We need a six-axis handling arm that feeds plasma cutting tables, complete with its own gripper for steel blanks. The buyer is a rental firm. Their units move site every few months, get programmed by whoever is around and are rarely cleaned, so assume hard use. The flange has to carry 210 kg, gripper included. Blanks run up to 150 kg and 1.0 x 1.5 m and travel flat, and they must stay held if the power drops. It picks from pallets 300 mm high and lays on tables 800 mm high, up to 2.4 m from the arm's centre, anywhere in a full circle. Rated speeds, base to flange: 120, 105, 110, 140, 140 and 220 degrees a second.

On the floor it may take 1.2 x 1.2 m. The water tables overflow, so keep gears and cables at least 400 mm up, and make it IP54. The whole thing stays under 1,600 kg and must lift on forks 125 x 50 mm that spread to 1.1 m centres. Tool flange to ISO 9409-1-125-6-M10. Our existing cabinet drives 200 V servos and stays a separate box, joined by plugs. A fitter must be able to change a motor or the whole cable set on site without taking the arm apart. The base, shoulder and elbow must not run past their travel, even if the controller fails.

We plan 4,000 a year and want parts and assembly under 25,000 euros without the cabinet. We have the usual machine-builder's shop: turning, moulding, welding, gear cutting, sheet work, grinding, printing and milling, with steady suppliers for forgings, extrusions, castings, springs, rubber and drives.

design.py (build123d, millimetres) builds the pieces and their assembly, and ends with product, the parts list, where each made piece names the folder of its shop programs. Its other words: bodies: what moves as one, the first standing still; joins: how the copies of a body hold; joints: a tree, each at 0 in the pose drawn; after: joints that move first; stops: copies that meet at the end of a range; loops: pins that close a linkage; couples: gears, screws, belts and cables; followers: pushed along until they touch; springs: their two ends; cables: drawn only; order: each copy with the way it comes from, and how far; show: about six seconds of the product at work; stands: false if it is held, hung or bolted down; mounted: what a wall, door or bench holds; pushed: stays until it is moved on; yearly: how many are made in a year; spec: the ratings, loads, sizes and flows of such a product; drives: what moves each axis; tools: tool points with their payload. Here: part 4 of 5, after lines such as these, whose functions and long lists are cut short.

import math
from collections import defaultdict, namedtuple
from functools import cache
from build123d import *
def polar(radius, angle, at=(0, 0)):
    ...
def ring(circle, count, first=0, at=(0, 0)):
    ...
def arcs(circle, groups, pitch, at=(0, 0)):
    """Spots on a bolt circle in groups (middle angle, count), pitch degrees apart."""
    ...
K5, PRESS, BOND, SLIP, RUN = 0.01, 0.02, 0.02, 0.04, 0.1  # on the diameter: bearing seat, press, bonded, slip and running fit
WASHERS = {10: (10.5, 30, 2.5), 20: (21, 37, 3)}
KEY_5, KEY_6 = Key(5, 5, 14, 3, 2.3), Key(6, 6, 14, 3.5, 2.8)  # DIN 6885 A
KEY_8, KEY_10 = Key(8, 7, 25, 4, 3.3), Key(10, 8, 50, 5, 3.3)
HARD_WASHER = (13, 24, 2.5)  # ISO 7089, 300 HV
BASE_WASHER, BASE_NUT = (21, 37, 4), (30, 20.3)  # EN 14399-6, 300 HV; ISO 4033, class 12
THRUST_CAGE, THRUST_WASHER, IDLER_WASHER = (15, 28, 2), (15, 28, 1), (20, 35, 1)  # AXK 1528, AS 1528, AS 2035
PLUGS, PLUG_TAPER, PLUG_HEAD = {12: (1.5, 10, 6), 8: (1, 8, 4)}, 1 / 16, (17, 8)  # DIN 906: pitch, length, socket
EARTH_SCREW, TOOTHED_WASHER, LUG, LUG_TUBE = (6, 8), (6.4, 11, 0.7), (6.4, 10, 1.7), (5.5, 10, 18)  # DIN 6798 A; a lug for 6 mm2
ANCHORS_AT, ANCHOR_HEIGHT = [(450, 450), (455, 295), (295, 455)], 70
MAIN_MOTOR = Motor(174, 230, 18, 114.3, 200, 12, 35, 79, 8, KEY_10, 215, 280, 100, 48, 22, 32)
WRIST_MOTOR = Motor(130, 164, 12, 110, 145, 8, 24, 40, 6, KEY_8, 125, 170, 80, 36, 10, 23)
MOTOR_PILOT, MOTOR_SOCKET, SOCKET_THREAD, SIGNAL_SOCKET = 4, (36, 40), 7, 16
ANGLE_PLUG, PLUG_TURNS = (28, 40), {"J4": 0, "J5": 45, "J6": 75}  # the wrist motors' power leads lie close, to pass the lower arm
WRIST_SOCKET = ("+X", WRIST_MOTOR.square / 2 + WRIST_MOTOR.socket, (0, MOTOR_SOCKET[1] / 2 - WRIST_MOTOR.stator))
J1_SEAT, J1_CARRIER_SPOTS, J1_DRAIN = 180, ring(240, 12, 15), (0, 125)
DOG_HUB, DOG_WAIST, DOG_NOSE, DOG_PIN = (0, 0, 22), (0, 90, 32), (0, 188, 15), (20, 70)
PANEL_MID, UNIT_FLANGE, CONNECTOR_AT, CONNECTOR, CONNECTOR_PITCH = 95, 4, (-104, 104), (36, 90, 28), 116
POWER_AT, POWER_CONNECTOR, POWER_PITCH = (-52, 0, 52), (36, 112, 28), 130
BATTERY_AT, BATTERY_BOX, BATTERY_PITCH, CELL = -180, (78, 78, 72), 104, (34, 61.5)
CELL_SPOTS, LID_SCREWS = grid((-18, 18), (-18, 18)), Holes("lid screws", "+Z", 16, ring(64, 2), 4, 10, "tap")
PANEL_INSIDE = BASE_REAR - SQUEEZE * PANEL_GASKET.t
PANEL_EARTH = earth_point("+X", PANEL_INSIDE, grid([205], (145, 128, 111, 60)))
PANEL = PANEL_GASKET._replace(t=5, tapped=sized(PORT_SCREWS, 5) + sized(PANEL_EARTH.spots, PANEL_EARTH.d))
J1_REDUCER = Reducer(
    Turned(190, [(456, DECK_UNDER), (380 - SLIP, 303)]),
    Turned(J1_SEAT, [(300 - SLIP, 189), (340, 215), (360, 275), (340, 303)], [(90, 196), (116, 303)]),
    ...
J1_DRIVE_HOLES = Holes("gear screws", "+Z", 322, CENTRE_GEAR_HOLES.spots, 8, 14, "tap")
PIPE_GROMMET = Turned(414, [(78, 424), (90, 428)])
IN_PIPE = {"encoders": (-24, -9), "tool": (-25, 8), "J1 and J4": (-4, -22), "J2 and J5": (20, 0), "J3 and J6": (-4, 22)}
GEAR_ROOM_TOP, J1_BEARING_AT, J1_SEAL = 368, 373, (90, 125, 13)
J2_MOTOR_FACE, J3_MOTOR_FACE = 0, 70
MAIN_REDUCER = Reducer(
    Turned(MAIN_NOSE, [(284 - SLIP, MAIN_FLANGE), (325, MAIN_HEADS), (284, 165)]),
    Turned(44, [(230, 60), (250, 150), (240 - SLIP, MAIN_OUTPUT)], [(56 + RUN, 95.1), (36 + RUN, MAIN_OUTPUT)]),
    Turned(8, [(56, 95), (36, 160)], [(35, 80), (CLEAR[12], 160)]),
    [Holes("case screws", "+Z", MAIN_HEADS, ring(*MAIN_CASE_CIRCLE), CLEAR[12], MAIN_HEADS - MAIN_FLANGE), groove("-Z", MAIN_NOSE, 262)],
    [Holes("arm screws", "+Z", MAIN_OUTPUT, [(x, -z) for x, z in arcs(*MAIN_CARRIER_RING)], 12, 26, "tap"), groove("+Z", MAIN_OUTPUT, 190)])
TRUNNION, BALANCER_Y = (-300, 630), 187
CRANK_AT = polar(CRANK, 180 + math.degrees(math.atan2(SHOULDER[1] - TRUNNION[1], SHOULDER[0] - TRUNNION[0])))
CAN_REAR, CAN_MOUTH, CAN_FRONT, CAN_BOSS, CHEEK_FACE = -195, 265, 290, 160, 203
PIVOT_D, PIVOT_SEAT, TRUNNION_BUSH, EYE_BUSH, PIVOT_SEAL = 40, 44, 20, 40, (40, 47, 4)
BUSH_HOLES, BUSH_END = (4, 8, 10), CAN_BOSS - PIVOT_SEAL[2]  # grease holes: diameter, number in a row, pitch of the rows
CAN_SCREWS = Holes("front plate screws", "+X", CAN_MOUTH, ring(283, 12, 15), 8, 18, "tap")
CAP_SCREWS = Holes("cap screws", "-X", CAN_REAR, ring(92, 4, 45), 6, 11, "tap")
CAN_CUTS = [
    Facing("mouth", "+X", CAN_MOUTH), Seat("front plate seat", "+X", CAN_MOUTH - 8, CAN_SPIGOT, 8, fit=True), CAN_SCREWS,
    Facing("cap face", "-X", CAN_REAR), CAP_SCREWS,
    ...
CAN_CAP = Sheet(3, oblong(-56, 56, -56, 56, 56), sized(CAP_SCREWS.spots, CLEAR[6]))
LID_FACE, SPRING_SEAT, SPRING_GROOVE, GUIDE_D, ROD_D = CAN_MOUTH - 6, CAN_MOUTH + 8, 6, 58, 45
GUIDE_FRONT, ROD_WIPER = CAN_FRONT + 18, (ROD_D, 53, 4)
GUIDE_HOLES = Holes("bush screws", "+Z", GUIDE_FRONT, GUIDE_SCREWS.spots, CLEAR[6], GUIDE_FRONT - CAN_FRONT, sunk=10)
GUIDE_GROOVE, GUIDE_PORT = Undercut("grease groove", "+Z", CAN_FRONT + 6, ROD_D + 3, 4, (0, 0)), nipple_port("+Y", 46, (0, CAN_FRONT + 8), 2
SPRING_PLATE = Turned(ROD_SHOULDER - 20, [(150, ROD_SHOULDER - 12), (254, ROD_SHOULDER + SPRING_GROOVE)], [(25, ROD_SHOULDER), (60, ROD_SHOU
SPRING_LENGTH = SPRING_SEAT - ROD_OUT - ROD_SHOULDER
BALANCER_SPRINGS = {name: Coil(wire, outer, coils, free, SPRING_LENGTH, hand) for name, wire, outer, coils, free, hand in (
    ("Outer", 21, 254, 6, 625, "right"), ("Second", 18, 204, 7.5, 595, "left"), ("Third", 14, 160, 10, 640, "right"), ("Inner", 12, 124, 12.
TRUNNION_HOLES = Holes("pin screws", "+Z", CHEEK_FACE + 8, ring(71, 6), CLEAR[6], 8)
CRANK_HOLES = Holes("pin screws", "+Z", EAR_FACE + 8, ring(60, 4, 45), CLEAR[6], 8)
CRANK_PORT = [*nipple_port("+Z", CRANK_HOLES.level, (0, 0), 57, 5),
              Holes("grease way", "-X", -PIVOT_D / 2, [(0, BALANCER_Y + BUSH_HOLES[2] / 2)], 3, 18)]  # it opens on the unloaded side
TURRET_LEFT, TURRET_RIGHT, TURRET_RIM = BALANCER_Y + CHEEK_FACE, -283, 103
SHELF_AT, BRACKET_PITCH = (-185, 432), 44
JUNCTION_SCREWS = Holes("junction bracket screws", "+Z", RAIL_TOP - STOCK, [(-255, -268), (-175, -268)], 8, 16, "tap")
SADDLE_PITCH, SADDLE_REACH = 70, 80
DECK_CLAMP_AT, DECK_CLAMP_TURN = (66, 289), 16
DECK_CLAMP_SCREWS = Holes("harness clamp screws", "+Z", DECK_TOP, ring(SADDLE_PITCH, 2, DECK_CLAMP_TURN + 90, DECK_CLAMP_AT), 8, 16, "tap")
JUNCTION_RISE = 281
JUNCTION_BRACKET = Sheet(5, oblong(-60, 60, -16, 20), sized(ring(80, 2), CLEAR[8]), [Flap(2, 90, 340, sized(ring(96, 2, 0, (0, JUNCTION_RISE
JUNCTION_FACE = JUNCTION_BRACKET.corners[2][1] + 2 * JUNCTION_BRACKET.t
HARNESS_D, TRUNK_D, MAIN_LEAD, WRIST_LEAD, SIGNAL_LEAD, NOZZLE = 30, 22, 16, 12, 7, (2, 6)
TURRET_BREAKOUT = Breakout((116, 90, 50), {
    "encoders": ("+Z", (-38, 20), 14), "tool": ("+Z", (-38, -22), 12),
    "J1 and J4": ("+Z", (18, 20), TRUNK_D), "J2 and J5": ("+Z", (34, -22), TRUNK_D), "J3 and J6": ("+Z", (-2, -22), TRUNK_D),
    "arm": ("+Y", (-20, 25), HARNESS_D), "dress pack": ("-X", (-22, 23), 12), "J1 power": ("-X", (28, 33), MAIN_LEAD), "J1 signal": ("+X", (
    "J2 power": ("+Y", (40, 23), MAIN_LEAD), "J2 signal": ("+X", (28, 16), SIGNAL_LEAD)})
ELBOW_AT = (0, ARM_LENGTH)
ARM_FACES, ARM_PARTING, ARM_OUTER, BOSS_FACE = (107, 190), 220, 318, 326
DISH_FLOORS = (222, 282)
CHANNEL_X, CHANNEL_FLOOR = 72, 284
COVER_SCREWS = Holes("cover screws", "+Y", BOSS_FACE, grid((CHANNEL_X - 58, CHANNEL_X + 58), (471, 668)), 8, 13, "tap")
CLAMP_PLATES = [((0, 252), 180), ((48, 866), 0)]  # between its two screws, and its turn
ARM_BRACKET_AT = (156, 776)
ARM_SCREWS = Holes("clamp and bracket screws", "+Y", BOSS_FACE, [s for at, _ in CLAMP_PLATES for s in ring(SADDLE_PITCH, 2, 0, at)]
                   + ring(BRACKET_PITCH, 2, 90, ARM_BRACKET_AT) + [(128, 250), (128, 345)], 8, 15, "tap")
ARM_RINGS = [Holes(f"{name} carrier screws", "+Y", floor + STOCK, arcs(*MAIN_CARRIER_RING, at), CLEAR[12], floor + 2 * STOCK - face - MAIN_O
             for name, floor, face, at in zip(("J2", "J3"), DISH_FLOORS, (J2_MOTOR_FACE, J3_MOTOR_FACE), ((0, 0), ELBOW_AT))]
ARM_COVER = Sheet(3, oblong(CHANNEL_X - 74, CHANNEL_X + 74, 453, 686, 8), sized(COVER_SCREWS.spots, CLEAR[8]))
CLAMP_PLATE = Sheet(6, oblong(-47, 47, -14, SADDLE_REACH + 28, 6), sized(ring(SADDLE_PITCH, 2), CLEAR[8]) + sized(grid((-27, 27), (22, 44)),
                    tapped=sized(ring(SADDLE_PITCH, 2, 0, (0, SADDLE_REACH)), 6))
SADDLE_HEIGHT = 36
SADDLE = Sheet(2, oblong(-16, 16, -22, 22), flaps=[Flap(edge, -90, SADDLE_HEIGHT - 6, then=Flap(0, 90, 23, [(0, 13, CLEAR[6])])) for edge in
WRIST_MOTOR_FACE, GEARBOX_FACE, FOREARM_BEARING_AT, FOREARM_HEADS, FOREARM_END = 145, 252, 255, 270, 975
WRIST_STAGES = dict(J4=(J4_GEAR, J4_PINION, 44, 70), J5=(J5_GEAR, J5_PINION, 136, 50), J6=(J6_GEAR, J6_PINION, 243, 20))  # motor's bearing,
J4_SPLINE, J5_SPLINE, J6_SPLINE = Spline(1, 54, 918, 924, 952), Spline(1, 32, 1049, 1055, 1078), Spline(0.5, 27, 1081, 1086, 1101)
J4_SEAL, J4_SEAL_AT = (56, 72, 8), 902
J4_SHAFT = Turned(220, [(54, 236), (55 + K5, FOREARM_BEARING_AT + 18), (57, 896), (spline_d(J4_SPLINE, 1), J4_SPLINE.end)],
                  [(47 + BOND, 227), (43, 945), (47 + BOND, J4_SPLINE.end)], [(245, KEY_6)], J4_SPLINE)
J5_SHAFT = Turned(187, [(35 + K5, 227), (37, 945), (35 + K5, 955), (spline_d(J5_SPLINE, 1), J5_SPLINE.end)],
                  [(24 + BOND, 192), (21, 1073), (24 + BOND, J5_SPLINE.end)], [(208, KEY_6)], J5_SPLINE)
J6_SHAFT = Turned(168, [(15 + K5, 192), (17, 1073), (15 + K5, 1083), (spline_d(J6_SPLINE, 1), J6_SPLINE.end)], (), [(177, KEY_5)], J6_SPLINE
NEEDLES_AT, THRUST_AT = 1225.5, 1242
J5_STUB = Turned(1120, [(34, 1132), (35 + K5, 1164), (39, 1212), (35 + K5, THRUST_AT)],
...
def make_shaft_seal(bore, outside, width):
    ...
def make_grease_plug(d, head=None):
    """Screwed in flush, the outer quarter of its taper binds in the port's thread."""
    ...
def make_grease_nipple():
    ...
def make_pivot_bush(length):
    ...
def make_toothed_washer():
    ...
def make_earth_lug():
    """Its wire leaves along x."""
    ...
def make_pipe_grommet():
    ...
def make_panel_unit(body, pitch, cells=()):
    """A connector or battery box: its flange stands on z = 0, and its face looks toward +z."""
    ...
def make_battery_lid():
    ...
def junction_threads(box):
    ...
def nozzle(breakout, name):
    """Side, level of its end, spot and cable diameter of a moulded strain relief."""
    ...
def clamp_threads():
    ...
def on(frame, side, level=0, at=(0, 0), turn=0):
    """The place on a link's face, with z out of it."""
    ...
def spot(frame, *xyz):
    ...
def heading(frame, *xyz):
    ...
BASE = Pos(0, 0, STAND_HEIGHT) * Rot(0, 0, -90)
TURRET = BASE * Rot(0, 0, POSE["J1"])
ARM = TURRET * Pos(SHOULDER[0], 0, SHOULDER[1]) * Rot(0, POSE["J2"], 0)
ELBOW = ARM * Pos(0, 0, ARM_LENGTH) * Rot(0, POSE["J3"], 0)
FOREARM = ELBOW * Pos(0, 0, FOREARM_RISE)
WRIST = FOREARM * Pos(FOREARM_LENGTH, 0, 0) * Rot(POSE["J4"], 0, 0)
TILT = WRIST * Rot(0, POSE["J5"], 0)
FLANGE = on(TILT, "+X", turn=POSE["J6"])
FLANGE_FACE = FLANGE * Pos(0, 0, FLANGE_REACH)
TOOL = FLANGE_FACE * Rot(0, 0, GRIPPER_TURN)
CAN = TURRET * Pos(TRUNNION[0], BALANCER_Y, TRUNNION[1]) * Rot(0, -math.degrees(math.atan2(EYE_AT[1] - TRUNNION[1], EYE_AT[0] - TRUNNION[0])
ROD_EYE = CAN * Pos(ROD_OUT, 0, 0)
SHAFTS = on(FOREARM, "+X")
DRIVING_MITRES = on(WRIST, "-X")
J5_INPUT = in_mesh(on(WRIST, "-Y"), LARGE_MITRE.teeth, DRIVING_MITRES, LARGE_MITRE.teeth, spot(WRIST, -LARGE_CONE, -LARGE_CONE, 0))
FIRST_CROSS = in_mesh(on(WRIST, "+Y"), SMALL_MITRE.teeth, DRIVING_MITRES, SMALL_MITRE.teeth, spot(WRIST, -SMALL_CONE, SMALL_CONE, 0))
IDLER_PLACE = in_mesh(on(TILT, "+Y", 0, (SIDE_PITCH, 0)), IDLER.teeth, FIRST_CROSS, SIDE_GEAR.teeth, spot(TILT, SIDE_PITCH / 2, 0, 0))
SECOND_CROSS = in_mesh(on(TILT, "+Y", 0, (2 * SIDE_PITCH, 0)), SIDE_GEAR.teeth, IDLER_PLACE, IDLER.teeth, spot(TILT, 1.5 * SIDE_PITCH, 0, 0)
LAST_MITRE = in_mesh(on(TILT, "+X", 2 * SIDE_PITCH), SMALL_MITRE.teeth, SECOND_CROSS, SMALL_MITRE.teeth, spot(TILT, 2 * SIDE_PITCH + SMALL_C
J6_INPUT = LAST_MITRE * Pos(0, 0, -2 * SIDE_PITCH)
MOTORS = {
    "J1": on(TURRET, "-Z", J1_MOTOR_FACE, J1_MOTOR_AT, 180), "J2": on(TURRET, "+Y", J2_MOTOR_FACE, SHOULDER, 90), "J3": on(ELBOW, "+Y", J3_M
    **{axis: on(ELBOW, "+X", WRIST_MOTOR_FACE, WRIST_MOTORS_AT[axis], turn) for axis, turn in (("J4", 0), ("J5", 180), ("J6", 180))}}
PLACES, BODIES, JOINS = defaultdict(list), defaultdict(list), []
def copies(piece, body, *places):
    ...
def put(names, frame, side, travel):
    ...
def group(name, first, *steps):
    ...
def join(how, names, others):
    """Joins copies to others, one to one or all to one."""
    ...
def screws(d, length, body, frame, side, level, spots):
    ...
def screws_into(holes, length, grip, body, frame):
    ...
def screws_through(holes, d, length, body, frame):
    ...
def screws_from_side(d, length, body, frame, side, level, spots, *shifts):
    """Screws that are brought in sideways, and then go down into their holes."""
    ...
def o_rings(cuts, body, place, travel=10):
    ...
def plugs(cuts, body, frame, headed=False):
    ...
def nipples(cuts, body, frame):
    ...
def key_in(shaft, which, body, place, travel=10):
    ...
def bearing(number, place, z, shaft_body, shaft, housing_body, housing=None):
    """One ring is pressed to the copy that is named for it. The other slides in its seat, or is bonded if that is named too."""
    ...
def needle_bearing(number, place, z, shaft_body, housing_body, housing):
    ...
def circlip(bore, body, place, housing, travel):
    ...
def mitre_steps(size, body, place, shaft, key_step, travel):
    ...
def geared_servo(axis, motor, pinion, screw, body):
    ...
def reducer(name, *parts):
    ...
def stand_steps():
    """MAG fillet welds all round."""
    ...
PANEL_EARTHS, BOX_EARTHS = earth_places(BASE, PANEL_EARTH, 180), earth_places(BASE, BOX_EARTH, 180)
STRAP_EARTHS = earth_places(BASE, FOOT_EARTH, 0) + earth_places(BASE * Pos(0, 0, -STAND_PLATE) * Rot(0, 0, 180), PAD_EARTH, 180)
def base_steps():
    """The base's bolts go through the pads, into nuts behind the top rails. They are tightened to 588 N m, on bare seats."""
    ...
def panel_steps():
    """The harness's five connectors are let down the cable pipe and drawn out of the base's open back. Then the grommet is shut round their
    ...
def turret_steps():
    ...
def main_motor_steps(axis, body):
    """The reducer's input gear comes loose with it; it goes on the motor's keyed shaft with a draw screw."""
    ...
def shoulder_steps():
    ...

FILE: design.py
def balancer_steps():
    """A press holds the springs while the nut goes on, and draws the rod out for the crank pin."""
    axis, rod, crank = on(CAN, "+X"), on(ROD_EYE, "+X"), on(ARM, "+Y", 0, CRANK_AT)
    sides, seat = [on(CAN, side) for side in ("+Y", "-Y")], axis * Pos(0, 0, SPRING_SEAT - SPRING_LENGTH)
    pins = [on(TURRET, side, BALANCER_Y, TRUNNION) for side in ("+Y", "-Y")]
    return [
        group("balancer", copies("Balancer lid", "balancer", CAN),
              put(copies("Guide bush", "balancer", axis), CAN, "+X", 80), screws_through(GUIDE_HOLES, 6, 20, "balancer", axis),
              pressed_on("Rod wiper", "balancer", axis * Pos(0, 0, GUIDE_FRONT - ROD_WIPER[2]), "Guide bush-1", "+Z", 20), *nipples(GUIDE_PORT, "balancer", axis),
              put(copies("Balancer rod", "balancer rod", rod), CAN, "+X", 480), put(copies("Rod eye", "balancer rod", ROD_EYE), CAN, "+X", 40),
              put(join("press", copies("Eye bush", "balancer rod", on(ROD_EYE, "+Y", -EYE_BUSH / 2)), ["Rod eye-1"]), CAN, "+Y", 60),
              *[pressed_on("Pivot seal", "balancer rod", on(ROD_EYE, side) * Pos(0, 0, EYE_BUSH / 2), "Rod eye-1", "+Z", 20) for side in ("+Y", "-Y")],
              put([copies(f"{name} spring", "balancer", seat)[0] for name in BALANCER_SPRINGS], CAN, "-X", 460),
              put(copies("Spring plate", "balancer rod", rod), CAN, "-X", 70),
              put(copies("Nut M24", "balancer rod", on(ROD_EYE, "-X", SPRING_PLATE.start)), CAN, "-X", 40),
              put(copies("Balancer can", "balancer", CAN), CAN, "-X", 460), screws_into(CAN_SCREWS, 40, CAN_FRONT - CAN_MOUTH, "balancer", CAN),
              *[put(join("press", copies("Trunnion bush", "balancer", side * Pos(0, 0, BUSH_END - TRUNNION_BUSH)), ["Balancer can-1"]), side, "+Z", 30) for side in sides],
              *[pressed_on("Pivot seal", "balancer", side * Pos(0, 0, BUSH_END), "Balancer can-1", "+Z", 20) for side in sides], *nipples(CAN_CUTS, "balancer", CAN),
              put(copies("Balancer cap", "balancer", on(CAN, "-X", CAN_REAR)), CAN, "-X", 10), screws_into(CAP_SCREWS, 12, CAN_CAP.t, "balancer", CAN)),
        put(["@balancer"], CAN, "-X", 560),
        *[step for pin in pins for step in (put(copies("Trunnion pin", "turret", pin), pin, "+Z", 70), screws_through(TRUNNION_HOLES, 6, 20, "turret", pin))],
        put(copies("Crank pin", "lower arm", crank), crank, "+Z", 120), screws_through(CRANK_HOLES, 6, 20, "lower arm", crank), *nipples(CRANK_PORT, "lower arm", crank)]


def elbow_steps():
    case = on(ELBOW, "+Y", J3_MOTOR_FACE)
    return [
        group("J3 reducer", reducer("Main", ("forearm", case), ("lower arm", on(ARM, "+Y", J3_MOTOR_FACE, ELBOW_AT))), *o_rings(MAIN_REDUCER.case_holes, "forearm", case)),
        group("elbow", copies("Elbow housing", "forearm", ELBOW), *plugs(ELBOW_CUTS, "forearm", ELBOW),
              put(["@J3 reducer"], case, "+Z", 90),
              screws_through(MAIN_REDUCER.case_holes[0], 12, 55, "forearm", case), *main_motor_steps("J3", "forearm"),
              *o_rings(MAIN_REDUCER.carrier_holes, "lower arm", case)),
        put(["@elbow"], ARM, "-Y", 90), screws(12, 50, "lower arm", ARM, "+Y", DISH_FLOORS[1], ARM_RINGS[1].spots)]


def pressed_on(piece, body, place, shaft, side, travel):
    return put(join("press", copies(piece, body, place), [shaft]), place, side, travel)


def forearm_steps():
    def end_bearings(number, tube, inner, outer):
        seats = ((tube.start, "-Z"), (tube.inner[1][1], "+Z"))
        return [put(bearing(number, SHAFTS, z, inner, f"{inner}-1", outer, f"{outer}-1"), SHAFTS, side, 160) for z, side in seats]

    return [
        group("forearm", copies("Forearm", "forearm", FOREARM), *plugs(FOREARM_CUTS, "forearm", FOREARM),
              put(bearing("6011", SHAFTS, FOREARM_BEARING_AT, "J4 shaft", "J4 shaft-1", "forearm"), SHAFTS, "-Z", 30),
              circlip(90, "forearm", on(FOREARM, "-X", FOREARM_BEARING_AT), "Forearm-1", 20), put(copies("J4 shaft", "J4 shaft", SHAFTS), SHAFTS, "+Z", 770),
              pressed_on("J4 seal", "forearm", SHAFTS * Pos(0, 0, J4_SEAL_AT), "Forearm-1", "+Z", 80), key_in(J4_SHAFT, 0, "J4 shaft", SHAFTS),
              pressed_on("J4 gear", "J4 shaft", SHAFTS, "J4 shaft-1", "-Z", 40),
              put(copies("J5 shaft", "J5 shaft", SHAFTS), SHAFTS, "+Z", 790), *end_bearings("6807", J4_SHAFT, "J5 shaft", "J4 shaft"),
              key_in(J5_SHAFT, 0, "J5 shaft", SHAFTS), pressed_on("J5 gear", "J5 shaft", SHAFTS, "J5 shaft-1", "-Z", 30),
              put(copies("J6 shaft", "J6 shaft", SHAFTS), SHAFTS, "+Z", 920), *end_bearings("6802", J5_SHAFT, "J6 shaft", "J5 shaft"),
              key_in(J6_SHAFT, 0, "J6 shaft", SHAFTS), pressed_on("J6 gear", "J6 shaft", SHAFTS, "J6 shaft-1", "-Z", 30)),
        put(["@forearm"], FOREARM, "+X", 120),
        *[put(copies("Hard washer M12", "forearm", on(FOREARM, "+X", FOREARM_HEADS, at)), FOREARM, "+X", 10) for at in ring(*FOREARM_CIRCLE)],
        screws(12, 40, "forearm", FOREARM, "+X", FOREARM_HEADS + HARD_WASHER[2], ring(*FOREARM_CIRCLE)),
        *[step for axis, (_, pinion, _, screw) in WRIST_STAGES.items() for step in geared_servo(axis, WRIST_MOTOR, pinion, screw, "forearm")],
        group("J4 reducer", reducer("J4", ("forearm", SHAFTS), ("wrist", SHAFTS), ("J4 shaft", SHAFTS)),
              *o_rings(J4_REDUCER.case_holes, "forearm", SHAFTS, 30), *plugs(J4_REDUCER.case_holes, "forearm", SHAFTS)),
        put(["@J4 reducer"], SHAFTS, "+Z", 190),
        screws_through(J4_REDUCER.case_holes[0], 8, 55, "forearm", SHAFTS), *o_rings(J4_REDUCER.carrier_holes, "wrist", SHAFTS, 70)]


def first_cross_steps():
    """The mitre is wider than the trunnion's bore, so it goes on after the shaft is in. The side gear comes last, so that pliers reach the circlip."""
    body, place, left = "first cross shaft", FIRST_CROSS, on(TILT, "+Y")
    shaft = copies("Cross shaft", body, place)
    return [
        group(body, shaft, *[put(bearing("6205", place, z, body, shaft[0], "tilt"), place, side, 45) for z, side in zip(CROSS_BEARINGS, ("-Z", "+Z"))], key_in(CROSS_SHAFT, 1, body, place)),
        group("trunnion", copies("Cheek trunnion", "tilt", left), put([f"@{body}"], place, "+Z", 100), circlip(52, "tilt", place * Pos(0, 0, CROSS_CIRCLIP), "Cheek trunnion-1", 30),
              *mitre_steps("Small", body, place, shaft[0], key_in(CROSS_SHAFT, 0, body, place), 25)),
        put(["@trunnion"], left, "+Z", 100), screws_through(CHEEK_SCREWS, 5, 12, "tilt", left), pressed_on("Side gear", body, place, shaft[0], "+Z", 25)]


def second_cross_steps():
    """Both gears go on at the bench, where an anvil backs the shaft. The circlip lies under the side gear, and a thin sleeve over the gear pushes it into its groove."""
    body, place = "second cross shaft", SECOND_CROSS
    shaft = copies("Second cross shaft", body, place)
    return [
        group(body, shaft, *[put(bearing(number, place, z, body, shaft[0], "tilt"), place, side, 45) for (number, z), side in zip(SECOND_BEARINGS.items(), ("-Z", "+Z"))],
              *mitre_steps("Small", body, place, shaft[0], key_in(SECOND_SHAFT, 0, body, place), 25), key_in(SECOND_SHAFT, 1, body, place),
              circlip(62, "tilt", place * Pos(0, 0, CROSS_CIRCLIP), "Tilt housing-1", 30), pressed_on("Side gear", body, place, shaft[0], "+Z", 25)),
        put([f"@{body}"], place, "+Z", 100)]


def wrist_steps():
    """Once the J5 reducer's case is screwed on, the tilt housing is swung on it by hand to uncover each group of carrier screws."""
    right, left, pin = on(TILT, "-Y"), on(TILT, "+Y"), on(TILT, "+Y", 0, (SIDE_PITCH, 0))
    thrust = (("Thrust washer", "J5 shaft", 0), ("Thrust cage", "J6 shaft", THRUST_WASHER[2]), ("Thrust washer", "J6 shaft", THRUST_WASHER[2] + THRUST_CAGE[2]))
    return [
        group("cartridge", copies("J5 stub shaft", "J5 shaft", SHAFTS),
              put(bearing("6007", SHAFTS, CARTRIDGE.inner[2][1], "J5 shaft", "J5 stub shaft-1", "wrist"), SHAFTS, "+Z", 40),
              put(join("press", copies("Bearing cartridge", "wrist", SHAFTS), ["Wrist body-1"]), SHAFTS, "-Z", 120),
              put(bearing("6007", SHAFTS, CARTRIDGE.inner[0][1] + 2, "J5 shaft", "J5 stub shaft-1", "wrist"), SHAFTS, "-Z", 120),
              put(bearing("6802", SHAFTS, J5_STUB.start, "J6 shaft", "J6 stub shaft-1", "J5 shaft", "J5 stub shaft-1"), SHAFTS, "-Z", 90),
              put(copies("J6 stub shaft", "J6 shaft", SHAFTS), SHAFTS, "+Z", 160),
              put(needle_bearing("HK1516", SHAFTS, NEEDLES_AT, "J6 shaft", "J5 shaft", "J5 stub shaft-1"), SHAFTS, "+Z", 40),
              *[put(copies(piece, body, SHAFTS * Pos(0, 0, THRUST_AT + z)), SHAFTS, "+Z", 30) for piece, body, z in thrust],
              key_in(J5_STUB, 0, "J5 shaft", SHAFTS), key_in(J6_STUB, 0, "J6 shaft", SHAFTS),
              pressed_on("J6 coupling", "J6 shaft", SHAFTS, "J6 stub shaft-1", "-Z", 90), pressed_on("J5 coupling", "J5 shaft", SHAFTS, "J5 stub shaft-1", "-Z", 110),
              *mitre_steps("Large", "J5 shaft", DRIVING_MITRES, "J5 stub shaft-1", key_in(J5_STUB, 1, "J5 shaft", SHAFTS), 50),
              *mitre_steps("Small", "J6 shaft", DRIVING_MITRES, "J6 stub shaft-1", key_in(J6_STUB, 1, "J6 shaft", SHAFTS, 4), 30)),
        group("J5 reducer", reducer("J5", ("tilt", right), ("wrist", on(WRIST, "-Y")), ("J5 input", J5_INPUT)),
              *mitre_steps("Large", "J5 input", J5_INPUT, "J5 reducer input-1", key_in(J5_REDUCER.drive, 0, "J5 input", J5_INPUT), 30),
              pressed_on("J5 dowel", "tilt", right * Pos(*J5_DOWEL_AT, J5_FLANGE - J5_DOWEL[1] / 2), "J5 reducer case-1", "-Z", 60),
              *o_rings(J5_REDUCER.carrier_holes, "wrist", right, 50)),
        group("wrist body", copies("Wrist body", "wrist", WRIST), put(bearing("6812", left, CHEEK_BEARING_AT, "tilt", None, "wrist", "Wrist body-1"), left, "+Z", 30),
              pressed_on("J5 seal", "wrist", on(WRIST, "-Y", CHEEK_SEAL_AT + CHEEK_SEAL[2]), "Wrist body-1", "-Z", 20), *plugs(WRIST_CUTS, "wrist", WRIST),
              put(["@cartridge"], SHAFTS, "-Z", 250), screws_through(CARTRIDGE_SCREWS, 5, 12, "wrist", SHAFTS)),
        put(["@wrist body"], WRIST, "+X", 90),
        *[screws_from_side(8, 45, "wrist", WRIST, "+X", WRIST_HEADS, arcs(J4_CARRIER_RING[0], [row], J4_CARRIER_RING[2]), polar(150, row[0])) for row in J4_CARRIER_RING[1]],
        group("tilt housing", copies("Tilt housing", "tilt", TILT), *plugs(TILT_CUTS, "tilt", TILT)),
        put(["@tilt housing"], TILT, "+X", 230), put(["@J5 reducer"], right, "+Z", 100), screws_through(J5_REDUCER.case_holes[0], 8, 45, "tilt", right),
        *[screws_from_side(8, 35, "wrist", WRIST, "+Y", -J5_HEADS, arcs(J5_CARRIER_RING[0], [row], J5_CARRIER_RING[2]), polar(12, row[0]), (230, 0))
          for row in J5_CARRIER_RING[1][::-1]],
        *o_rings(J5_REDUCER.case_holes, "tilt", right), put(copies("J5 cover", "tilt", right), right, "+Z", 10), screws_through(J5_COVER_CUTS[0], 5, 12, "tilt", right),
        *plugs(J5_COVER_CUTS, "tilt", right),
        *first_cross_steps(), *second_cross_steps(),
        pressed_on("Idler pin", "tilt", pin, "Tilt housing-1", "+Z", 50),
        group("idler", copies("Idler gear", "idler", IDLER_PLACE), put(needle_bearing("HK2016", pin, IDLER.start, "tilt", "idler", "Idler gear-1"), pin, "+Z", 30)),
        put(["@idler"], pin, "+Z", 30), put(copies("Idler washer", "tilt", pin * Pos(0, 0, IDLER.end + RUN)), pin, "+Z", 10),
        put(copies("Side gasket", "tilt", on(TILT, "-Y", SIDE_FACE + SIDE_GASKET.t)), TILT, "+Y", 10),
        put(copies("Side cover", "tilt", TILT), TILT, "+Y", 10), screws_through(SIDE_COVER_CUTS[0], 6, 16, "tilt", TILT),
        *plugs(SIDE_COVER_CUTS, "tilt", TILT),
        group("J6 reducer", reducer("J6", ("tilt", on(TILT, "+X")), ("flange", FLANGE), ("J6 input", J6_INPUT)),
              *mitre_steps("Small", "J6 input", LAST_MITRE, "J6 reducer input-1", key_in(J6_REDUCER.drive, 0, "J6 input", J6_INPUT), 25),
              *o_rings(J6_REDUCER.case_holes, "tilt", on(TILT, "+X")), *plugs(J6_REDUCER.case_holes, "tilt", on(TILT, "+X"))),
        put(["@J6 reducer"], TILT, "+X", 40), screws_through(J6_REDUCER.case_holes[0], 8, 45, "tilt", on(TILT, "+X")),
        *o_rings(J6_REDUCER.carrier_holes, "flange", FLANGE), put(copies("Tool flange", "flange", FLANGE), FLANGE, "+Z", 20), screws_through(FLANGE_SCREWS, 8, 25, "flange", FLANGE)]


JUNCTION_FOOT = on(TURRET, "+Z", JUNCTION_SCREWS.level, (sum(x for x, _ in JUNCTION_SCREWS.spots) / 2, JUNCTION_SCREWS.spots[0][1]))
TURRET_BOX = on(JUNCTION_FOOT, "+Y", JUNCTION_FACE, (0, JUNCTION_RISE + 2 * JUNCTION_BRACKET.t))
ELBOW_BOX = on(ELBOW, "+Y", GUARD.corners[0][0] - GUARD.t, ELBOW_BREAKOUT_AT)
TOOL_BOX = on(TOOL, "+Z", STEM_TOP, polar(TOOL_JUNCTION_REACH, OUTRIGGER_ANGLE), OUTRIGGER_ANGLE)
ANGLE_PLUGS = {axis: on(MOTORS[axis], *WRIST_SOCKET, turn) for axis, turn in PLUG_TURNS.items()}
PLATE_PLACES = [on(ARM, "+Y", BOSS_FACE, at, 180 + turn) for at, turn in CLAMP_PLATES]
DECK_PLATE = on(TURRET, "+Z", DECK_CLAMP_SCREWS.level + SPACER[2], DECK_CLAMP_AT, DECK_CLAMP_TURN - 90)
SADDLE_PLACES = [place * Pos(0, SADDLE_REACH, CLAMP_PLATE.t) for place in (DECK_PLATE, *PLATE_PLACES)] + [on(ELBOW, "+Y", ELBOW_SADDLE_FACE, ELBOW_SADDLE_AT, 90)]
BRACKET_PLACES = {"turret": on(TURRET, "+Y", TURRET_LEFT, SHELF_AT, 180), "lower arm": on(ARM, "+Y", BOSS_FACE, ARM_BRACKET_AT, 90)}
BRACKET_CLAMPS = {body: on(place, "+Y", BRACKET_SET, (0, BRACKET_RISE + 2 * CONDUIT_BRACKET.t)) for body, place in BRACKET_PLACES.items()}
HANGER = ELBOW * Pos(*HANGING_CLAMP[0], TRAY_UNDER) * Rot(0, 0, HANGING_CLAMP[1]) * Rot(180, 0, 0)
TRAY_PLACES = [on(ELBOW, "+Z", TRAY_UNDER + TRAY.t, at, turn) for at, turn in TRAY_CLAMPS]
SLIDER = on(ELBOW, "+Z", TRAY_UNDER + TRAY.t, (SLIDER_AT, 0))
TAIL = on(SLIDER, "-X", -CONDUIT_TAIL, (0, SMALL_CLAMP.foot))
TOOL_CLAMP = on(TOOL, "+Z", ADAPTOR_END, polar(OUTRIGGER_REACH, OUTRIGGER_ANGLE), OUTRIGGER_ANGLE) * Rot(180, 0, 0)
MAGNET_PLACES = [TOOL * Pos(x, y) * Rot(0, 0, 180 * (y < 0)) for x, y in MAGNET_SPOTS]


def clamp_steps(piece, body, place, grip, length):
    return [put(copies(piece, body, place), place, "+Z", 10), screws_into(clamp_threads(), length, grip, body, place)]

def harness_steps():
    steps = [
        group("turret junction", copies("Junction bracket", "turret", JUNCTION_FOOT), put(copies("Turret breakout", "turret", TURRET_BOX), TURRET_BOX, "+Z", 10),
              screws_into(junction_threads(TURRET_BREAKOUT.box), 16, JUNCTION_BRACKET.t, "turret", TURRET_BOX)),
        put(["@turret junction"], TURRET, "+Z", 20), screws_into(JUNCTION_SCREWS, 16, JUNCTION_BRACKET.t, "turret", TURRET), *panel_steps(),
        put(copies("Spacer", "turret", *[TURRET * Pos(*at, DECK_CLAMP_SCREWS.level) for at in DECK_CLAMP_SCREWS.spots]), TURRET, "+Z", 10),
        put(copies("Clamp plate", "turret", DECK_PLATE), TURRET, "+X", 60), screws_into(DECK_CLAMP_SCREWS, 45, SPACER[2] + CLAMP_PLATE.t, "turret", TURRET),
        put(copies("Arm cover", "lower arm", on(ARM, "-Y", BOSS_FACE + ARM_COVER.t)) + copies("Clamp plate", "lower arm", *PLATE_PLACES), ARM, "+Y", 10),
        screws_into(COVER_SCREWS, 12, ARM_COVER.t, "lower arm", ARM), screws(8, 16, "lower arm", ARM, "+Y", BOSS_FACE + CLAMP_PLATE.t, ARM_SCREWS.spots[:4]),
        group("guard", copies("Motor guard", "forearm", on(ELBOW, "+X", GUARD_FACE)), put(copies("Elbow breakout", "forearm", ELBOW_BOX), ELBOW, "+Z", 60),
              screws_into(junction_threads(ELBOW_BREAKOUT.box), 12, GUARD.t, "forearm", ELBOW_BOX)),
        put(["@guard"], ELBOW, "+X", 130), screws_into(GUARD_SCREWS, 16, GUARD.t, "forearm", ELBOW),
        *[put(copies("Angle plug", "forearm", place), place, "+Z", 12) for place in ANGLE_PLUGS.values()]]
    for place, body in zip(SADDLE_PLACES, ("turret", "lower arm", "lower arm", "forearm")):
        steps.append(put(copies("Harness saddle", body, place * Pos(0, 0, SADDLE_HEIGHT)), place, "+Z", 10))
        if body != "forearm":
            steps.append(screws(6, 8, body, place, "+Z", SADDLE.t, ring(SADDLE_PITCH, 2)))
    lip = LIP_SCREW.level + HARNESS_LIP.t
    return steps + [screws(6, 8, "forearm", ELBOW, "+Y", LIP_SCREW.level, ELBOW_SADDLE_SPOTS[1:]), put(copies("Harness lip", "forearm", on(ELBOW, "-Y", lip)), ELBOW, "+Y", 40),
                    screws(6, 12, "forearm", ELBOW, "+Y", lip, [at for *at, _ in HARNESS_LIP.holes])]


def retractor_steps():
    """Only the slider grips the conduit. It runs on a rod between the two guides, and a spring round the conduit draws it back."""
    half, thick = CLAMP_WIDTH / 2, COLLAR[2]
    rear, stop, front = (on(SLIDER, "+X", x, CLAMP_EAR) for x in (-3 * half - thick, half + RETRACTOR_TRAVEL, RETRACTOR_SPAN - half))
    collars = copies("Shaft collar", "forearm", stop, rear, front)
    return [put(copies("Small conduit clamp", "slider", SLIDER), SLIDER, "+Z", 100),
            put(copies("Retractor spring", "forearm", on(SLIDER, "+X", half, (0, SMALL_CLAMP.foot))), SLIDER, "+Z", 100),
            put(collars[:1], SLIDER, "+Y", 50), put(copies("Retractor rod", "forearm", rear), SLIDER, "+X", 760),
            put(collars[1:2], SLIDER, "-X", 20), put(collars[2:], SLIDER, "+X", 20),
            put(copies("Set screw", "forearm", *[on(c, "+X", RETRACTOR_D / 2 + SET_SCREW[1], COLLAR_THREAD.spots[0]) for c in (stop, rear, front)]), SLIDER, "+Y", 12),
            put(copies("Conduit end", "slider", TAIL), TAIL, "+Z", 20)]


def dress_pack_steps():
    steps = []
    for body, place in BRACKET_PLACES.items():
        steps += [group(f"{body} conduit holder", copies("Conduit bracket", body, place), *clamp_steps("Large conduit clamp", body, BRACKET_CLAMPS[body], CONDUIT_BRACKET.t, 16)),
                  put([f"@{body} conduit holder"], place, "+Z", 20), screws(8, 16, body, place, "+Z", CONDUIT_BRACKET.t, ring(BRACKET_PITCH, 2))]
    return steps + [
        put(copies("Tray post", "forearm", on(FOREARM, "-Y", TRAY_POST_AT[1], (TRAY_POST_AT[0], FOREARM_PADS))), FOREARM, "+Z", 20),
        screws(10, 16, "forearm", FOREARM, "+Z", FOREARM_PADS + TRAY_POST.t, FOREARM_TAPS.spots[2:4]),
        put(copies("Spacer", "forearm", *[ELBOW * Pos(*at, ELBOW_TOP) for at in TOP_SCREWS.spots]), ELBOW, "+Z", 20),
        group("tray", copies("Dress tray", "forearm", ELBOW * Pos(0, 0, TRAY_UNDER)), *clamp_steps("Large conduit clamp", "forearm", HANGER, TRAY.t, 16),
              *[step for place in TRAY_PLACES for step in clamp_steps("Conduit guide", "forearm", place, TRAY.t, 16)]),
        put(["@tray"], ELBOW, "+Z", 130), screws_into(TOP_SCREWS, 45, TRAY_UNDER + TRAY.t - ELBOW_TOP, "forearm", ELBOW),
        screws(8, 20, "forearm", ELBOW, "+Z", TRAY_UNDER + TRAY.t, POST_BOLTS),
        put(copies("Nut M8", "forearm", *[on(ELBOW, "-Z", TRAY_UNDER - TRAY_POST.t, at) for at in POST_BOLTS]), ELBOW, "-Z", 12), *retractor_steps()]


def gripper_steps():
    guides, bar = [TOOL * Pos(*at) for at in GUIDE_SPOTS], on(TOOL, "-Y", GUIDE_HALF + SENSOR_BAR.t)
    return [
        group("gripper", copies("Guide plate", "flange", TOOL),
              put(join("press", copies("Linear bush", "flange", *guides), ["Guide plate-1"]), TOOL, "-Z", 80),
              pressed_on("Lead grommet", "flange", TOOL * Pos(*LEAD_HOLE), "Guide plate-1", "-Z", 40),
              put(copies("Gripper stem", "flange", TOOL), TOOL, "-Z", 80), screws(8, 40, "flange", TOOL, "+Z", GUIDE_PLATE_END, STEM_SPOTS),
              put(copies("Sensor bar", "flange", bar), TOOL, "+Y", 10), screws_into(SENSOR_BAR_SCREWS, 16, SENSOR_BAR.t, "flange", TOOL),
              put(copies("Distance sensor", "flange", bar * Pos(0, 0, -SENSOR[2])), TOOL, "+Y", 10), screws(5, 40, "flange", bar, "-Z", -SENSOR[2], SENSOR_SPOTS),
              put(copies("Guide rod", "magnet carrier", *guides), TOOL, "+Z", 180),
              put(copies("Stop sleeve", "magnet carrier", *guides), TOOL, "-Z", 40),
              put(copies("Washer M10", "magnet carrier", *[on(g, "-Z", GUIDE_ROD.start) for g in guides]), TOOL, "-Z", 10),
              screws(10, 20, "magnet carrier", TOOL, "-Z", GUIDE_ROD.start - WASHERS[10][2], GUIDE_SPOTS),
              put(copies("Rod spring", "flange", *[g * Pos(0, 0, MAGNET_PLATE_TOP - ROD_SPRING.fitted) for g in guides]), TOOL, "+Z", 60),
              put(copies("Magnet plate", "magnet carrier", TOOL), TOOL, "+Z", 10), screws_through(MAGNET_PLATE_CUTS[0], 10, 30, "magnet carrier", TOOL),
              put(copies("Holding magnet", "magnet carrier", *MAGNET_PLACES), TOOL, "+Z", 10),
              screws(10, 40, "magnet carrier", TOOL, "-Z", MAGNET_PLATE_TOP, MAGNET_SPOTS),
              put(copies("Head plate", "flange", TOOL), TOOL, "-Z", 10), screws_through(HEAD_PLATE_CUTS[1], 8, 20, "flange", TOOL),
              put(copies("Tool junction box", "flange", TOOL_BOX), TOOL, "+Z", 10),
              screws_into(junction_threads(TOOL_JUNCTION), 20, STEM_TOP - ADAPTOR_END, "flange", TOOL_BOX),
              *clamp_steps("Small conduit clamp", "flange", TOOL_CLAMP, STEM_TOP - ADAPTOR_END, 20)),
        put(join("press", copies("Dowel", "flange", FLANGE_FACE * Pos(*DOWEL_AT, -DOWEL[1] / 2)), ["Tool flange-1"]), TOOL, "+Z", 20),
        put(copies("Tool adaptor", "flange", FLANGE_FACE), TOOL, "+Z", 20), screws_through(TOOL_SCREWS, 10, 30, "flange", FLANGE_FACE),
        put(["@gripper"], TOOL, "+Z", 100), screws(10, 30, "flange", TOOL, "+Z", STEM_TOP, GRIPPER_SPOTS)]


# ================================================================ cables
def way(body, frame, *points):
    """Points (x, y, z) on a body; where a clamp or plug aims the cable, the side that it heads for follows."""
    return [(body, Vector(spot(frame, *p[:3])), heading(frame, *SIDES[p[3]]) if p[3:] else None) for p in points]


def cable(d, finish, *ways):
    points, through = [p for stretch in ways for p in stretch], []
    for (_, before, _), (body, here, aim), (_, after, _) in zip(points[:1] + points, points, points[1:] + points[-1:]):
        legs = [leg.normalized() / leg.length for leg in (here - before, after - here) if leg.length]
        through.append([body, list(here), aim or list(sum(legs, Vector()).normalized())])
    return {"d": d, "finish": finish, "through": through}


def power_plug(axis, body):
    if axis in ANGLE_PLUGS:
        return way(body, ANGLE_PLUGS[axis], (ANGLE_PLUG[1], 0, ANGLE_PLUG[0] / 2, "-X"))
    return way(body, MOTORS[axis], (MAIN_MOTOR.square / 2 + MAIN_MOTOR.socket, 0, MOTOR_SOCKET[1] / 2 - MAIN_MOTOR.stator, "-X"))


def signal_plug(axis, body):
    motor = WRIST_MOTOR if axis in WRIST_STAGES else MAIN_MOTOR
    return way(body, MOTORS[axis], (motor.cap_d / 2 + SIGNAL_SOCKET, 0, 1 - motor.brake - motor.cap / 2, "-X"))


def outlet(body, name, inward=False):
    place, breakout = {"turret": (TURRET_BOX, TURRET_BREAKOUT), "forearm": (ELBOW_BOX, ELBOW_BREAKOUT)}[body]
    side, end, at, _ = nozzle(breakout, name)
    return way(body, on(place, side, end, at), (0, 0, 0, "-Z" if inward else "+Z"))


def trunk(name, y, low, *high):
    """From its connector up through the cable pipe, where it twists, and the grommet to the turret's breakout."""
    in_grommet = [(*IN_PIPE[name], z, "+Z") for z in (PIPE_GROMMET.start, PIPE_GROMMET.outer[-1][1])]
    return cable(TURRET_BREAKOUT.outlets[name][2], JACKET, way("base", BASE, (PLUG_BACK, y, PANEL_MID, "+X"), low, (*IN_PIPE[name], J1_SEAT, "+Z")),
                 way("turret", TURRET, *in_grommet, *high), outlet("turret", name, inward=True))


def lug(place, side):
    return way("base", place, (LUG_TUBE[2], 0, TOOTHED_WASHER[2] + LUG_TUBE[0] / 2, side))


def clamped(body, place, clamp):
    return way(body, place, *[(x, 0, clamp.foot, "+X") for x in (-CLAMP_WIDTH / 2, CLAMP_WIDTH / 2)])


def saddled(body, place, side):
    return way(body, place, *[(0, y * SIDES[side][1], SADDLE_HEIGHT / 2, side) for y in (-20, 20)])


JACKET, SLEEVE, LEAD, EARTH = "black rubber", "#8d8f90 plastic", "#a9aaa6 plastic", "green-yellow plastic"
PLUG_BACK = PANEL_INSIDE + UNIT_FLANGE + CONNECTOR[2]
TRUNKS = [
    trunk("encoders", CONNECTOR_AT[0], (-120, -50, 90), (-70, -36, 505), (-190, -72, 600)),
    trunk("tool", CONNECTOR_AT[1], (-120, 50, 90), (-80, -8, 530), (-210, -58, 660)),
    trunk("J1 and J4", POWER_AT[0], (-105, -32, 62), (-36, -36, 520), (-150, -66, 626)),
    trunk("J2 and J5", POWER_AT[1], (-96, 0, 48), (-10, -18, 570), (-112, -50, 680)),
    trunk("J3 and J6", POWER_AT[2], (-105, 32, 62), (-44, 4, 560), (-160, -48, 676)),
    cable(5, JACKET, way("base", BASE, (PANEL_INSIDE - PANEL.t + BATTERY_BOX[2], BATTERY_AT, 120, "+X"), (-334, -144, 124), (PLUG_BACK, CONNECTOR_AT[0], 125, "-X")))]
EARTH_LEADS = [
    *[cable(5, EARTH, way("base", BASE, (PLUG_BACK, y, z, "+X"), (PLUG_BACK + 25, y + 25, z, "+Y"), (PLUG_BACK + 25, 110, z, "+Y")), lug(place, "-X"))
      for y, (_, z), place in zip(POWER_AT, PANEL_EARTH.spots, PANEL_EARTHS)],
    cable(5, EARTH, lug(PANEL_EARTHS[-1], "+X"), way("base", BASE, (-402, 152, 48), (-384, 110, 32, "-Y"), (-384, 40, 32, "-Y"), (-358, 14, 32, "+X"), (-332, 40, 32, "+Y")), lug(*BOX_EARTHS, "-X")),
    cable(5, EARTH, lug(STRAP_EARTHS[0], "+X"), way("base", BASE, (-236, -146, -22, "-Y")), lug(STRAP_EARTHS[1], "-X"))]
# 740 long between its saddles: at three diameters' bend radius it needs 700 with the forearm folded right back
J3_LOOP = [(16, 368, 6), (-54, 373, 53), (-114, 336, 129), (-105, 254, 194), (-12, 185, 217), (90, 170, 201)]
HARNESS = cable(
    HARNESS_D, SLEEVE,
    outlet("turret", "arm"), way("turret", TURRET, (-205, -165, 510), (-134, -70, 456), (-68, 30, 428), (-14, 134, 422), (40, 262, 408)),
    saddled("turret", SADDLE_PLACES[0], "+Y"), way("turret", TURRET, (231, 368, 416), (272, 429, 481), (300, 438, 566), (292, 416, 649), (274, 375, 721)),
    saddled("lower arm", SADDLE_PLACES[1], "-Y"),
    way("lower arm", ARM, (20, 356, 288), (58, 336, 372), (CHANNEL_X, 306, 480, "+Z"), (CHANNEL_X, 306, 660, "+Z"), (70, 335, 780), (55, 350, 865)),
    saddled("lower arm", SADDLE_PLACES[2], "+Y"), way("forearm", ELBOW, *J3_LOOP),
    saddled("forearm", SADDLE_PLACES[3], "-Y"), way("forearm", ELBOW, (306, 159, 168), (345, 138, 113), (347, 79, 54), (325, 26, 33), (269, -51, 26)),
    outlet("forearm", "arm", inward=True))
LEAD_WAYS = {
    "J1 power": [(-362, -134, 586), (-262, -82, 546)],
    "J1 signal": [],
    "J2 power": [(-135, -235, 520), (0, -275, 470), (200, -235, 450), (290, -200, 490)],
    "J2 signal": [(-100, -250, 560), (0, -275, 490), (200, -280, 480), (295, -300, 530)],
    "J3 power": [(126, -145, 0), (108, -143, -43, "-Z"), (108, -133, -110, "-Z"), (92, -131, -148), (54, -129, -164, "-X"), (16, -127, -148)],
    "J3 signal": [(170, -170, -130), (55, -220, -150)],
    "J4 power": [(160, -170, 240), (95, -125, 362), (55, 0, 374), (40, 112, 374, "+Y"), (40, 143, 361)],
    "J4 signal": [(95, -155, 120), (74, -180, 250), (64, -122, 365), (10, 0, 375), (-24, 124, 374), (-40, 160, 322)],
    "J5 power": [(166, -160, 150)],
    "J5 signal": [(90, -195, 115), (-5, -200, 215), (-35, -175, 280)],
    "J6 power": [(156, -136, 116)],
    "J6 signal": [(85, -140, 100), (0, -155, 130), (-35, -135, 155)]}


def motor_lead(name, points):
    axis, kind = name.split()
    body, frame, breakout = ("turret", TURRET, TURRET_BREAKOUT) if name in TURRET_BREAKOUT.outlets else ("forearm", ELBOW, ELBOW_BREAKOUT)
    plug = (power_plug if kind == "power" else signal_plug)(axis, body)
    return cable(breakout.outlets[name][2], JACKET, outlet(body, name), way(body, frame, *points), plug)


MOTOR_LEADS = [motor_lead(name, points) for name, points in LEAD_WAYS.items()]
CONDUITS = [
    cable(MAIN_CONDUIT, "black plastic", way("turret", TURRET, (-290, 490, 518)), clamped("turret", BRACKET_CLAMPS["turret"] * Rot(0, 0, 180), LARGE_CLAMP),
          way("turret", TURRET, (138, 540, 558), (282, 546, 664)), way("lower arm", ARM, (116, 520, 176), (134, 480, 444)),
          clamped("lower arm", BRACKET_CLAMPS["lower arm"] * Rot(0, 0, 180), LARGE_CLAMP), way("lower arm", ARM, (53, 454, 998)),
          way("forearm", ELBOW, (41, 442, 91), (67, 331, 264), (191, 197, 334)), clamped("forearm", HANGER, LARGE_CLAMP)),
    # From the front guide to the gripper's clamp it hangs free: the points between give the loop's shape, and hold nothing
    cable(TOOL_CONDUIT, "black plastic", way("slider", SLIDER, (-CONDUIT_TAIL, 0, SMALL_CLAMP.foot, "+X")), clamped("slider", SLIDER, SMALL_CLAMP),
          clamped("forearm", TRAY_PLACES[0], SMALL_CLAMP),
          way("forearm", ELBOW, (900, 228, 324), (902, 216, -66), (948, 228, -176), (1060, 236, -252), (1188, 284, -260), (1414, 298, -186)),
          way("flange", TOOL, (138, 138, 20), (122, 136, 10)), clamped("flange", TOOL_CLAMP, SMALL_CLAMP))]
TOOL_LEADS = [
    cable(12, JACKET, outlet("turret", "dress pack"), way("turret", TURRET, (-365, -170, 560), (-340, -30, 375), (-335, 300, 360), (-370, 445, 420), (-345, 480, 485), (-290, 490, 518))),
    # These three cross over the rear guide and are tied to it; the tie is left out
    *[cable(11, JACKET, way("forearm", HANGER, (CLAMP_WIDTH / 2, 0, LARGE_CLAMP.foot - rise, "+X")),
            way("forearm", ELBOW * Pos(0, 0, rise), (476, 104, 346), (465, 175, 395), (380, 150, 465), (200, 120, 465), (20, 105, 475),
                (SLIDER_AT - CLAMP_WIDTH, 0, 506, "-Y"), (-120, -2 * BOW_R, 465, "-X")),
            way("forearm", ELBOW * Pos(BOW_AT, -BOW_R, TRAY_UNDER + TRAY.t + SMALL_CLAMP.foot + up),
                (0, -BOW_R - side, -BOW_SAG, "-X"), (-BOW_R - side, 0, -BOW_SAG / 2), (0, BOW_R + side, 0, "+X")),
            way("slider", SLIDER * Pos(-CONDUIT_TAIL, side, SMALL_CLAMP.foot + up), (-TAIL_LENGTH, 0, 0, "+X"), (0, 0, 0, "+X")))
      for rise, (side, up) in zip((-13, 0, 13), ring(LEAD_CIRCLE, 3, -120))],
    *[cable(8, LEAD, way("flange", TOOL_CLAMP * Pos(0, side, 0), (CLAMP_WIDTH / 2, 0, SMALL_CLAMP.foot, "+X"), (75, 0, 5), (25, 0, -40)),
            way("flange", TOOL_BOX, (TOOL_JUNCTION[0] / 2, -side, TOOL_JUNCTION[2] / 2, "-X"))) for side in (-13, 0, 13)],
    cable(5, JACKET, way("flange", TOOL_BOX, (25, 0, TOOL_JUNCTION[2], "+Z")), way("flange", TOOL, (-165, 160, 170), (-195, 155, 265), (-155, 153, SENSOR_AT[1], "+X"))),
    *[cable(5, LEAD, way("flange", TOOL_BOX, (-TOOL_JUNCTION[0] / 2, 7 * k - 10, TOOL_JUNCTION[2] / 2, "-X")),
            way("flange", TOOL * Pos(*polar(5, 45 + 90 * k)), (-10, 50, 130), (48, 36, 215), (*LEAD_HOLE, STEM_END, "+Z"), (*LEAD_HOLE, GUIDE_PLATE_END, "+Z")),
            way("magnet carrier", place, (0, 8, 376), (0, 70, 402), (0, 74, 438, "+Z"), (0, *MAGNET_GLAND[1:], "-Y"))) for k, place in enumerate(MAGNET_PLACES)]]
WEAR_SLEEVES = [
    cable(PROTECTOR[0], "black plastic", [(body, Vector(at) + Vector(aim) * end * PROTECTOR[1] / 2, aim) for end in (-1, 1)]) for body, at, aim in CONDUITS[1]["through"][8:12:3]]
HARNESS_COVERS = [HARNESS | {"d": d, "through": HARNESS["through"][first:last]} for d, first, last in ((76, 8, 13), (60, 23, 29), (42, 31, 35))]
CABLES = [*TRUNKS, *EARTH_LEADS, HARNESS, *HARNESS_COVERS, *MOTOR_LEADS, *CONDUITS, *TOOL_LEADS, *WEAR_SLEEVES]

ORDER = [step for steps in (stand_steps, base_steps, turret_steps, shoulder_steps, balancer_steps, elbow_steps, forearm_steps,
                            wrist_steps, harness_steps, dress_pack_steps, gripper_steps) for step in steps()]


def placed(name, piece):
    return [place * piece for place in PLACES[name]]


if __name__ == "__main__":
    assembly = Compound(children=[
        *placed("Stand foot", make_stand_foot()),  # Stand foot
        *placed("Stand leg", make_stand_leg()),  # Stand leg
        *placed("Stand rail", make_stand_rail()),  # Stand rail
        *placed("Stand gusset", make_stand_gusset()),  # Stand gusset
        *placed("Stand pad", make_stand_pad()),  # Stand pad
        *placed("Anchor stud", plain_ring(0, 20, ANCHOR_HEIGHT)),  # Anchor stud
        *placed("Washer M20", make_washer(20)),  # Washer M20
        *placed("Nut M20", make_nut(20)),  # Nut M20
        *placed("Base", make_base()),  # Base
        *placed("Bottom gasket", make_bottom_gasket()),  # Bottom gasket
        *placed("Bottom cover", make_bottom_cover()),  # Bottom cover
        *placed("Hard washer M20", plain_ring(*BASE_WASHER)),  # Hard washer M20
        *placed("Screw M20x90", make_screw(20, 90)),  # Screw M20x90
        *placed("High nut M20", make_nut(20, BASE_NUT)),  # High nut M20
        *placed("Stop dog", make_stop_dog()),  # Stop dog
        *placed("Dog pin", plain_ring(0, *DOG_PIN)),  # Dog pin
        *placed("Connector panel", make_connector_panel()),  # Connector panel
        *placed("Panel gasket", make_panel_gasket()),  # Panel gasket
        *placed("Base connector", make_panel_unit(CONNECTOR, CONNECTOR_PITCH)),  # Base connector
        *placed("Power connector", make_panel_unit(POWER_CONNECTOR, POWER_PITCH)),  # Power connector

        *placed("Battery box", make_panel_unit(BATTERY_BOX, BATTERY_PITCH, CELL_SPOTS)),  # Battery box
        *placed("Screw M5x10", make_screw(5, 10)),  # Screw M5x10
        *placed("Toothed washer", make_toothed_washer()),  # Toothed washer
        *placed("Earth lug", make_earth_lug()),  # Earth lug
        *placed("Earth screw", make_screw(*EARTH_SCREW)),  # Earth screw
        *placed("Screw M6x16", make_screw(6, 16)),  # Screw M6x16
        *placed("Backup cell", plain_ring(0, *CELL)),  # Backup cell
        *placed("Battery lid", make_battery_lid()),  # Battery lid
        *placed("Screw M4x12", make_screw(4, 12)),  # Screw M4x12
        *placed("J1 reducer case", make_j1_reducer_case()),  # J1 reducer case
        *placed("J1 reducer carrier", make_reducer_carrier(J1_REDUCER)),  # J1 reducer carrier
        *placed("J1 reducer input", make_reducer_input(J1_REDUCER, [J1_DRIVE_HOLES])),  # J1 reducer input
        *placed("Cable pipe", make_cable_pipe()),  # Cable pipe
        *placed("O-ring 275x3", make_o_ring(275, 3)),  # O-ring 275x3
        *placed("O-ring 150x3", make_o_ring(150, 3)),  # O-ring 150x3
        *placed("O-ring 90x2", make_o_ring(90, 2)),  # O-ring 90x2
        *placed("Screw M16x110", make_screw(16, 110)),  # Screw M16x110
        *placed("O-ring 390x3", make_o_ring(390, 3)),  # O-ring 390x3
        *placed("Centre gear", make_centre_gear()),  # Centre gear
        *placed("Screw M8x45", make_screw(8, 45)),  # Screw M8x45
        *placed("Bearing 6820 inner ring", make_bearing_ring("6820", outer=False)),  # Bearing 6820 inner ring
        *placed("Bearing 6820 outer ring", make_bearing_ring("6820", outer=True)),  # Bearing 6820 outer ring
        *placed("Turret", make_turret()),  # Turret
        *placed("Stop pin", make_stop_pin()),  # Stop pin
        *placed("Screw M12x120", make_screw(12, 120)),  # Screw M12x120
        *placed("Screw M12x45", make_screw(12, 45)),  # Screw M12x45
        *placed("Shaft seal", make_shaft_seal(*J1_SEAL)),  # Shaft seal
        *placed("Pipe cap", make_pipe_cap()),  # Pipe cap
        *placed("O-ring 130x3", make_o_ring(130, 3)),  # O-ring 130x3
        *placed("Pipe grommet", make_pipe_grommet()),  # Pipe grommet
        *placed("Grease plug", make_grease_plug(12)),  # Grease plug
        *placed("Small grease plug", make_grease_plug(8)),  # Small grease plug
        *placed("Hexagon plug", make_grease_plug(12, PLUG_HEAD)),  # Hexagon plug
        *placed("J1 pinion", make_j1_pinion()),  # J1 pinion
        *placed("J1 pinion cap", make_j1_pinion_cap()),  # J1 pinion cap
        *placed("O-ring 114x2", make_o_ring(114, 2)),  # O-ring 114x2
        *placed("Main motor stator", make_motor_stator(MAIN_MOTOR)),  # Main motor stator
        *placed("Main motor brake", make_motor_brake(MAIN_MOTOR)),  # Main motor brake
        *placed("Main motor encoder", make_motor_encoder(MAIN_MOTOR)),  # Main motor encoder
        *placed("Main motor encoder cap", make_encoder_cap(MAIN_MOTOR)),  # Main motor encoder cap
        *placed("Main motor rotor", make_motor_rotor(MAIN_MOTOR)),  # Main motor rotor
        *placed("Screw M12x35", make_screw(12, 35)),  # Screw M12x35
        *placed("Stop pad", make_stop_pad()),  # Stop pad
        *placed("Fork pocket", make_fork_pocket()),  # Fork pocket
        *placed("Screw M12x25", make_screw(12, 25)),  # Screw M12x25
        *placed("Fork spacer", make_fork_spacer()),  # Fork spacer
        *placed("Screw M12x130", make_screw(12, 130)),  # Screw M12x130
        *placed("Main reducer case", make_reducer_case(MAIN_REDUCER)),  # Main reducer case
        *placed("Main reducer carrier", make_reducer_carrier(MAIN_REDUCER)),  # Main reducer carrier
        *placed("O-ring 262x3", make_o_ring(262, 3)),  # O-ring 262x3
        *placed("Screw M12x55", make_screw(12, 55)),  # Screw M12x55
        *placed("Main reducer input", make_reducer_input(MAIN_REDUCER, key=KEY_10)),  # Main reducer input
        *placed("Screw M12x100", make_screw(12, 100)),  # Screw M12x100
        *placed("O-ring 190x3", make_o_ring(190, 3)),  # O-ring 190x3
        *placed("Lower arm", make_lower_arm()),  # Lower arm
        *placed("Screw M12x60", make_screw(12, 60)),  # Screw M12x60
        *placed("Balancer lid", make_balancer_lid()),  # Balancer lid
        *placed("Guide bush", make_guide_bush()),  # Guide bush
        *placed("Rod wiper", make_shaft_seal(*ROD_WIPER)),  # Rod wiper
        *placed("Grease nipple", make_grease_nipple()),  # Grease nipple
        *placed("Screw M6x20", make_screw(6, 20)),  # Screw M6x20
        *placed("Balancer rod", make_balancer_rod()),  # Balancer rod
        *placed("Rod eye", make_rod_eye()),  # Rod eye
        *placed("Eye bush", make_pivot_bush(EYE_BUSH)),  # Eye bush
        *placed("Pivot seal", make_shaft_seal(*PIVOT_SEAL)),  # Pivot seal
        *placed("Outer spring", make_outer_spring()),  # Outer spring
        *placed("Second spring", make_second_spring()),  # Second spring
        *placed("Third spring", make_third_spring()),  # Third spring
        *placed("Inner spring", make_inner_spring()),  # Inner spring
        *placed("Spring plate", make_spring_plate()),  # Spring plate
        *placed("Nut M24", make_nut(24)),  # Nut M24
        *placed("Balancer can", make_balancer_can()),  # Balancer can
        *placed("Screw M8x40", make_screw(8, 40)),  # Screw M8x40
        *placed("Trunnion bush", make_pivot_bush(TRUNNION_BUSH)),  # Trunnion bush
        *placed("Balancer cap", make_balancer_cap()),  # Balancer cap
        *placed("Screw M6x12", make_screw(6, 12)),  # Screw M6x12
        *placed("Trunnion pin", make_trunnion_pin()),  # Trunnion pin
        *placed("Crank pin", make_crank_pin()),  # Crank pin
        *placed("Elbow housing", make_elbow_housing()),  # Elbow housing
        *placed("Screw M12x50", make_screw(12, 50)),  # Screw M12x50
        *placed("Forearm", make_forearm()),  # Forearm
        *placed("Bearing 6011 inner ring", make_bearing_ring("6011", outer=False)),  # Bearing 6011 inner ring
        *placed("Bearing 6011 outer ring", make_bearing_ring("6011", outer=True)),  # Bearing 6011 outer ring
        *placed("Circlip 90", make_circlip(90)),  # Circlip 90
        *placed("J4 seal", make_shaft_seal(*J4_SEAL)),  # J4 seal
        *placed("J4 shaft", make_j4_shaft()),  # J4 shaft
        *placed("Key 6x14", make_key(KEY_6)),  # Key 6x14
        *placed("J4 gear", make_j4_gear()),  # J4 gear
        *placed("J5 shaft", make_j5_shaft()),  # J5 shaft
        *placed("Bearing 6807 inner ring", make_bearing_ring("6807", outer=False)),  # Bearing 6807 inner ring
        *placed("Bearing 6807 outer ring", make_bearing_ring("6807", outer=True)),  # Bearing 6807 outer ring
        *placed("J5 gear", make_j5_gear()),  # J5 gear
        *placed("J6 shaft", make_j6_shaft()),  # J6 shaft
        *placed("Bearing 6802 inner ring", make_bearing_ring("6802", outer=False)),  # Bearing 6802 inner ring
        *placed("Bearing 6802 outer ring", make_bearing_ring("6802", outer=True)),  # Bearing 6802 outer ring
        *placed("Key 5x14", make_key(KEY_5)),  # Key 5x14
        *placed("J6 gear", make_j6_gear()),  # J6 gear
        *placed("Hard washer M12", plain_ring(*HARD_WASHER)),  # Hard washer M12
        *placed("Screw M12x40", make_screw(12, 40)),  # Screw M12x40
        *placed("J4 pinion", make_j4_pinion()),  # J4 pinion
        *placed("Long pinion cap", make_long_pinion_cap()),  # Long pinion cap
        *placed("Screw M8x70", make_screw(8, 70)),  # Screw M8x70
        *placed("O-ring 110x2", make_o_ring(110, 2)),  # O-ring 110x2
        *placed("Wrist motor stator", make_motor_stator(WRIST_MOTOR)),  # Wrist motor stator
        *placed("Wrist motor brake", make_motor_brake(WRIST_MOTOR)),  # Wrist motor brake
        *placed("Wrist motor encoder", make_motor_encoder(WRIST_MOTOR)),  # Wrist motor encoder
        *placed("Wrist motor encoder cap", make_encoder_cap(WRIST_MOTOR)),  # Wrist motor encoder cap
        *placed("Wrist motor rotor", make_motor_rotor(WRIST_MOTOR)),  # Wrist motor rotor
        *placed("Screw M8x20", make_screw(8, 20)),  # Screw M8x20
        *placed("J5 pinion", make_j5_pinion()),  # J5 pinion
        *placed("Screw M8x50", make_screw(8, 50)),  # Screw M8x50
        *placed("J6 pinion", make_j6_pinion()),  # J6 pinion
        *placed("J6 pinion cap", make_j6_pinion_cap()),  # J6 pinion cap
        *placed("J4 reducer case", make_reducer_case(J4_REDUCER)),  # J4 reducer case
        *placed("J4 reducer carrier", make_reducer_carrier(J4_REDUCER)),  # J4 reducer carrier
        *placed("J4 reducer input", splined_hub(J4_REDUCER.drive, J4_SPLINE)),  # J4 reducer input
        *placed("O-ring 180x3", make_o_ring(180, 3)),  # O-ring 180x3
        *placed("Screw M8x55", make_screw(8, 55)),  # Screw M8x55
        *placed("O-ring 120x3", make_o_ring(120, 3)),  # O-ring 120x3
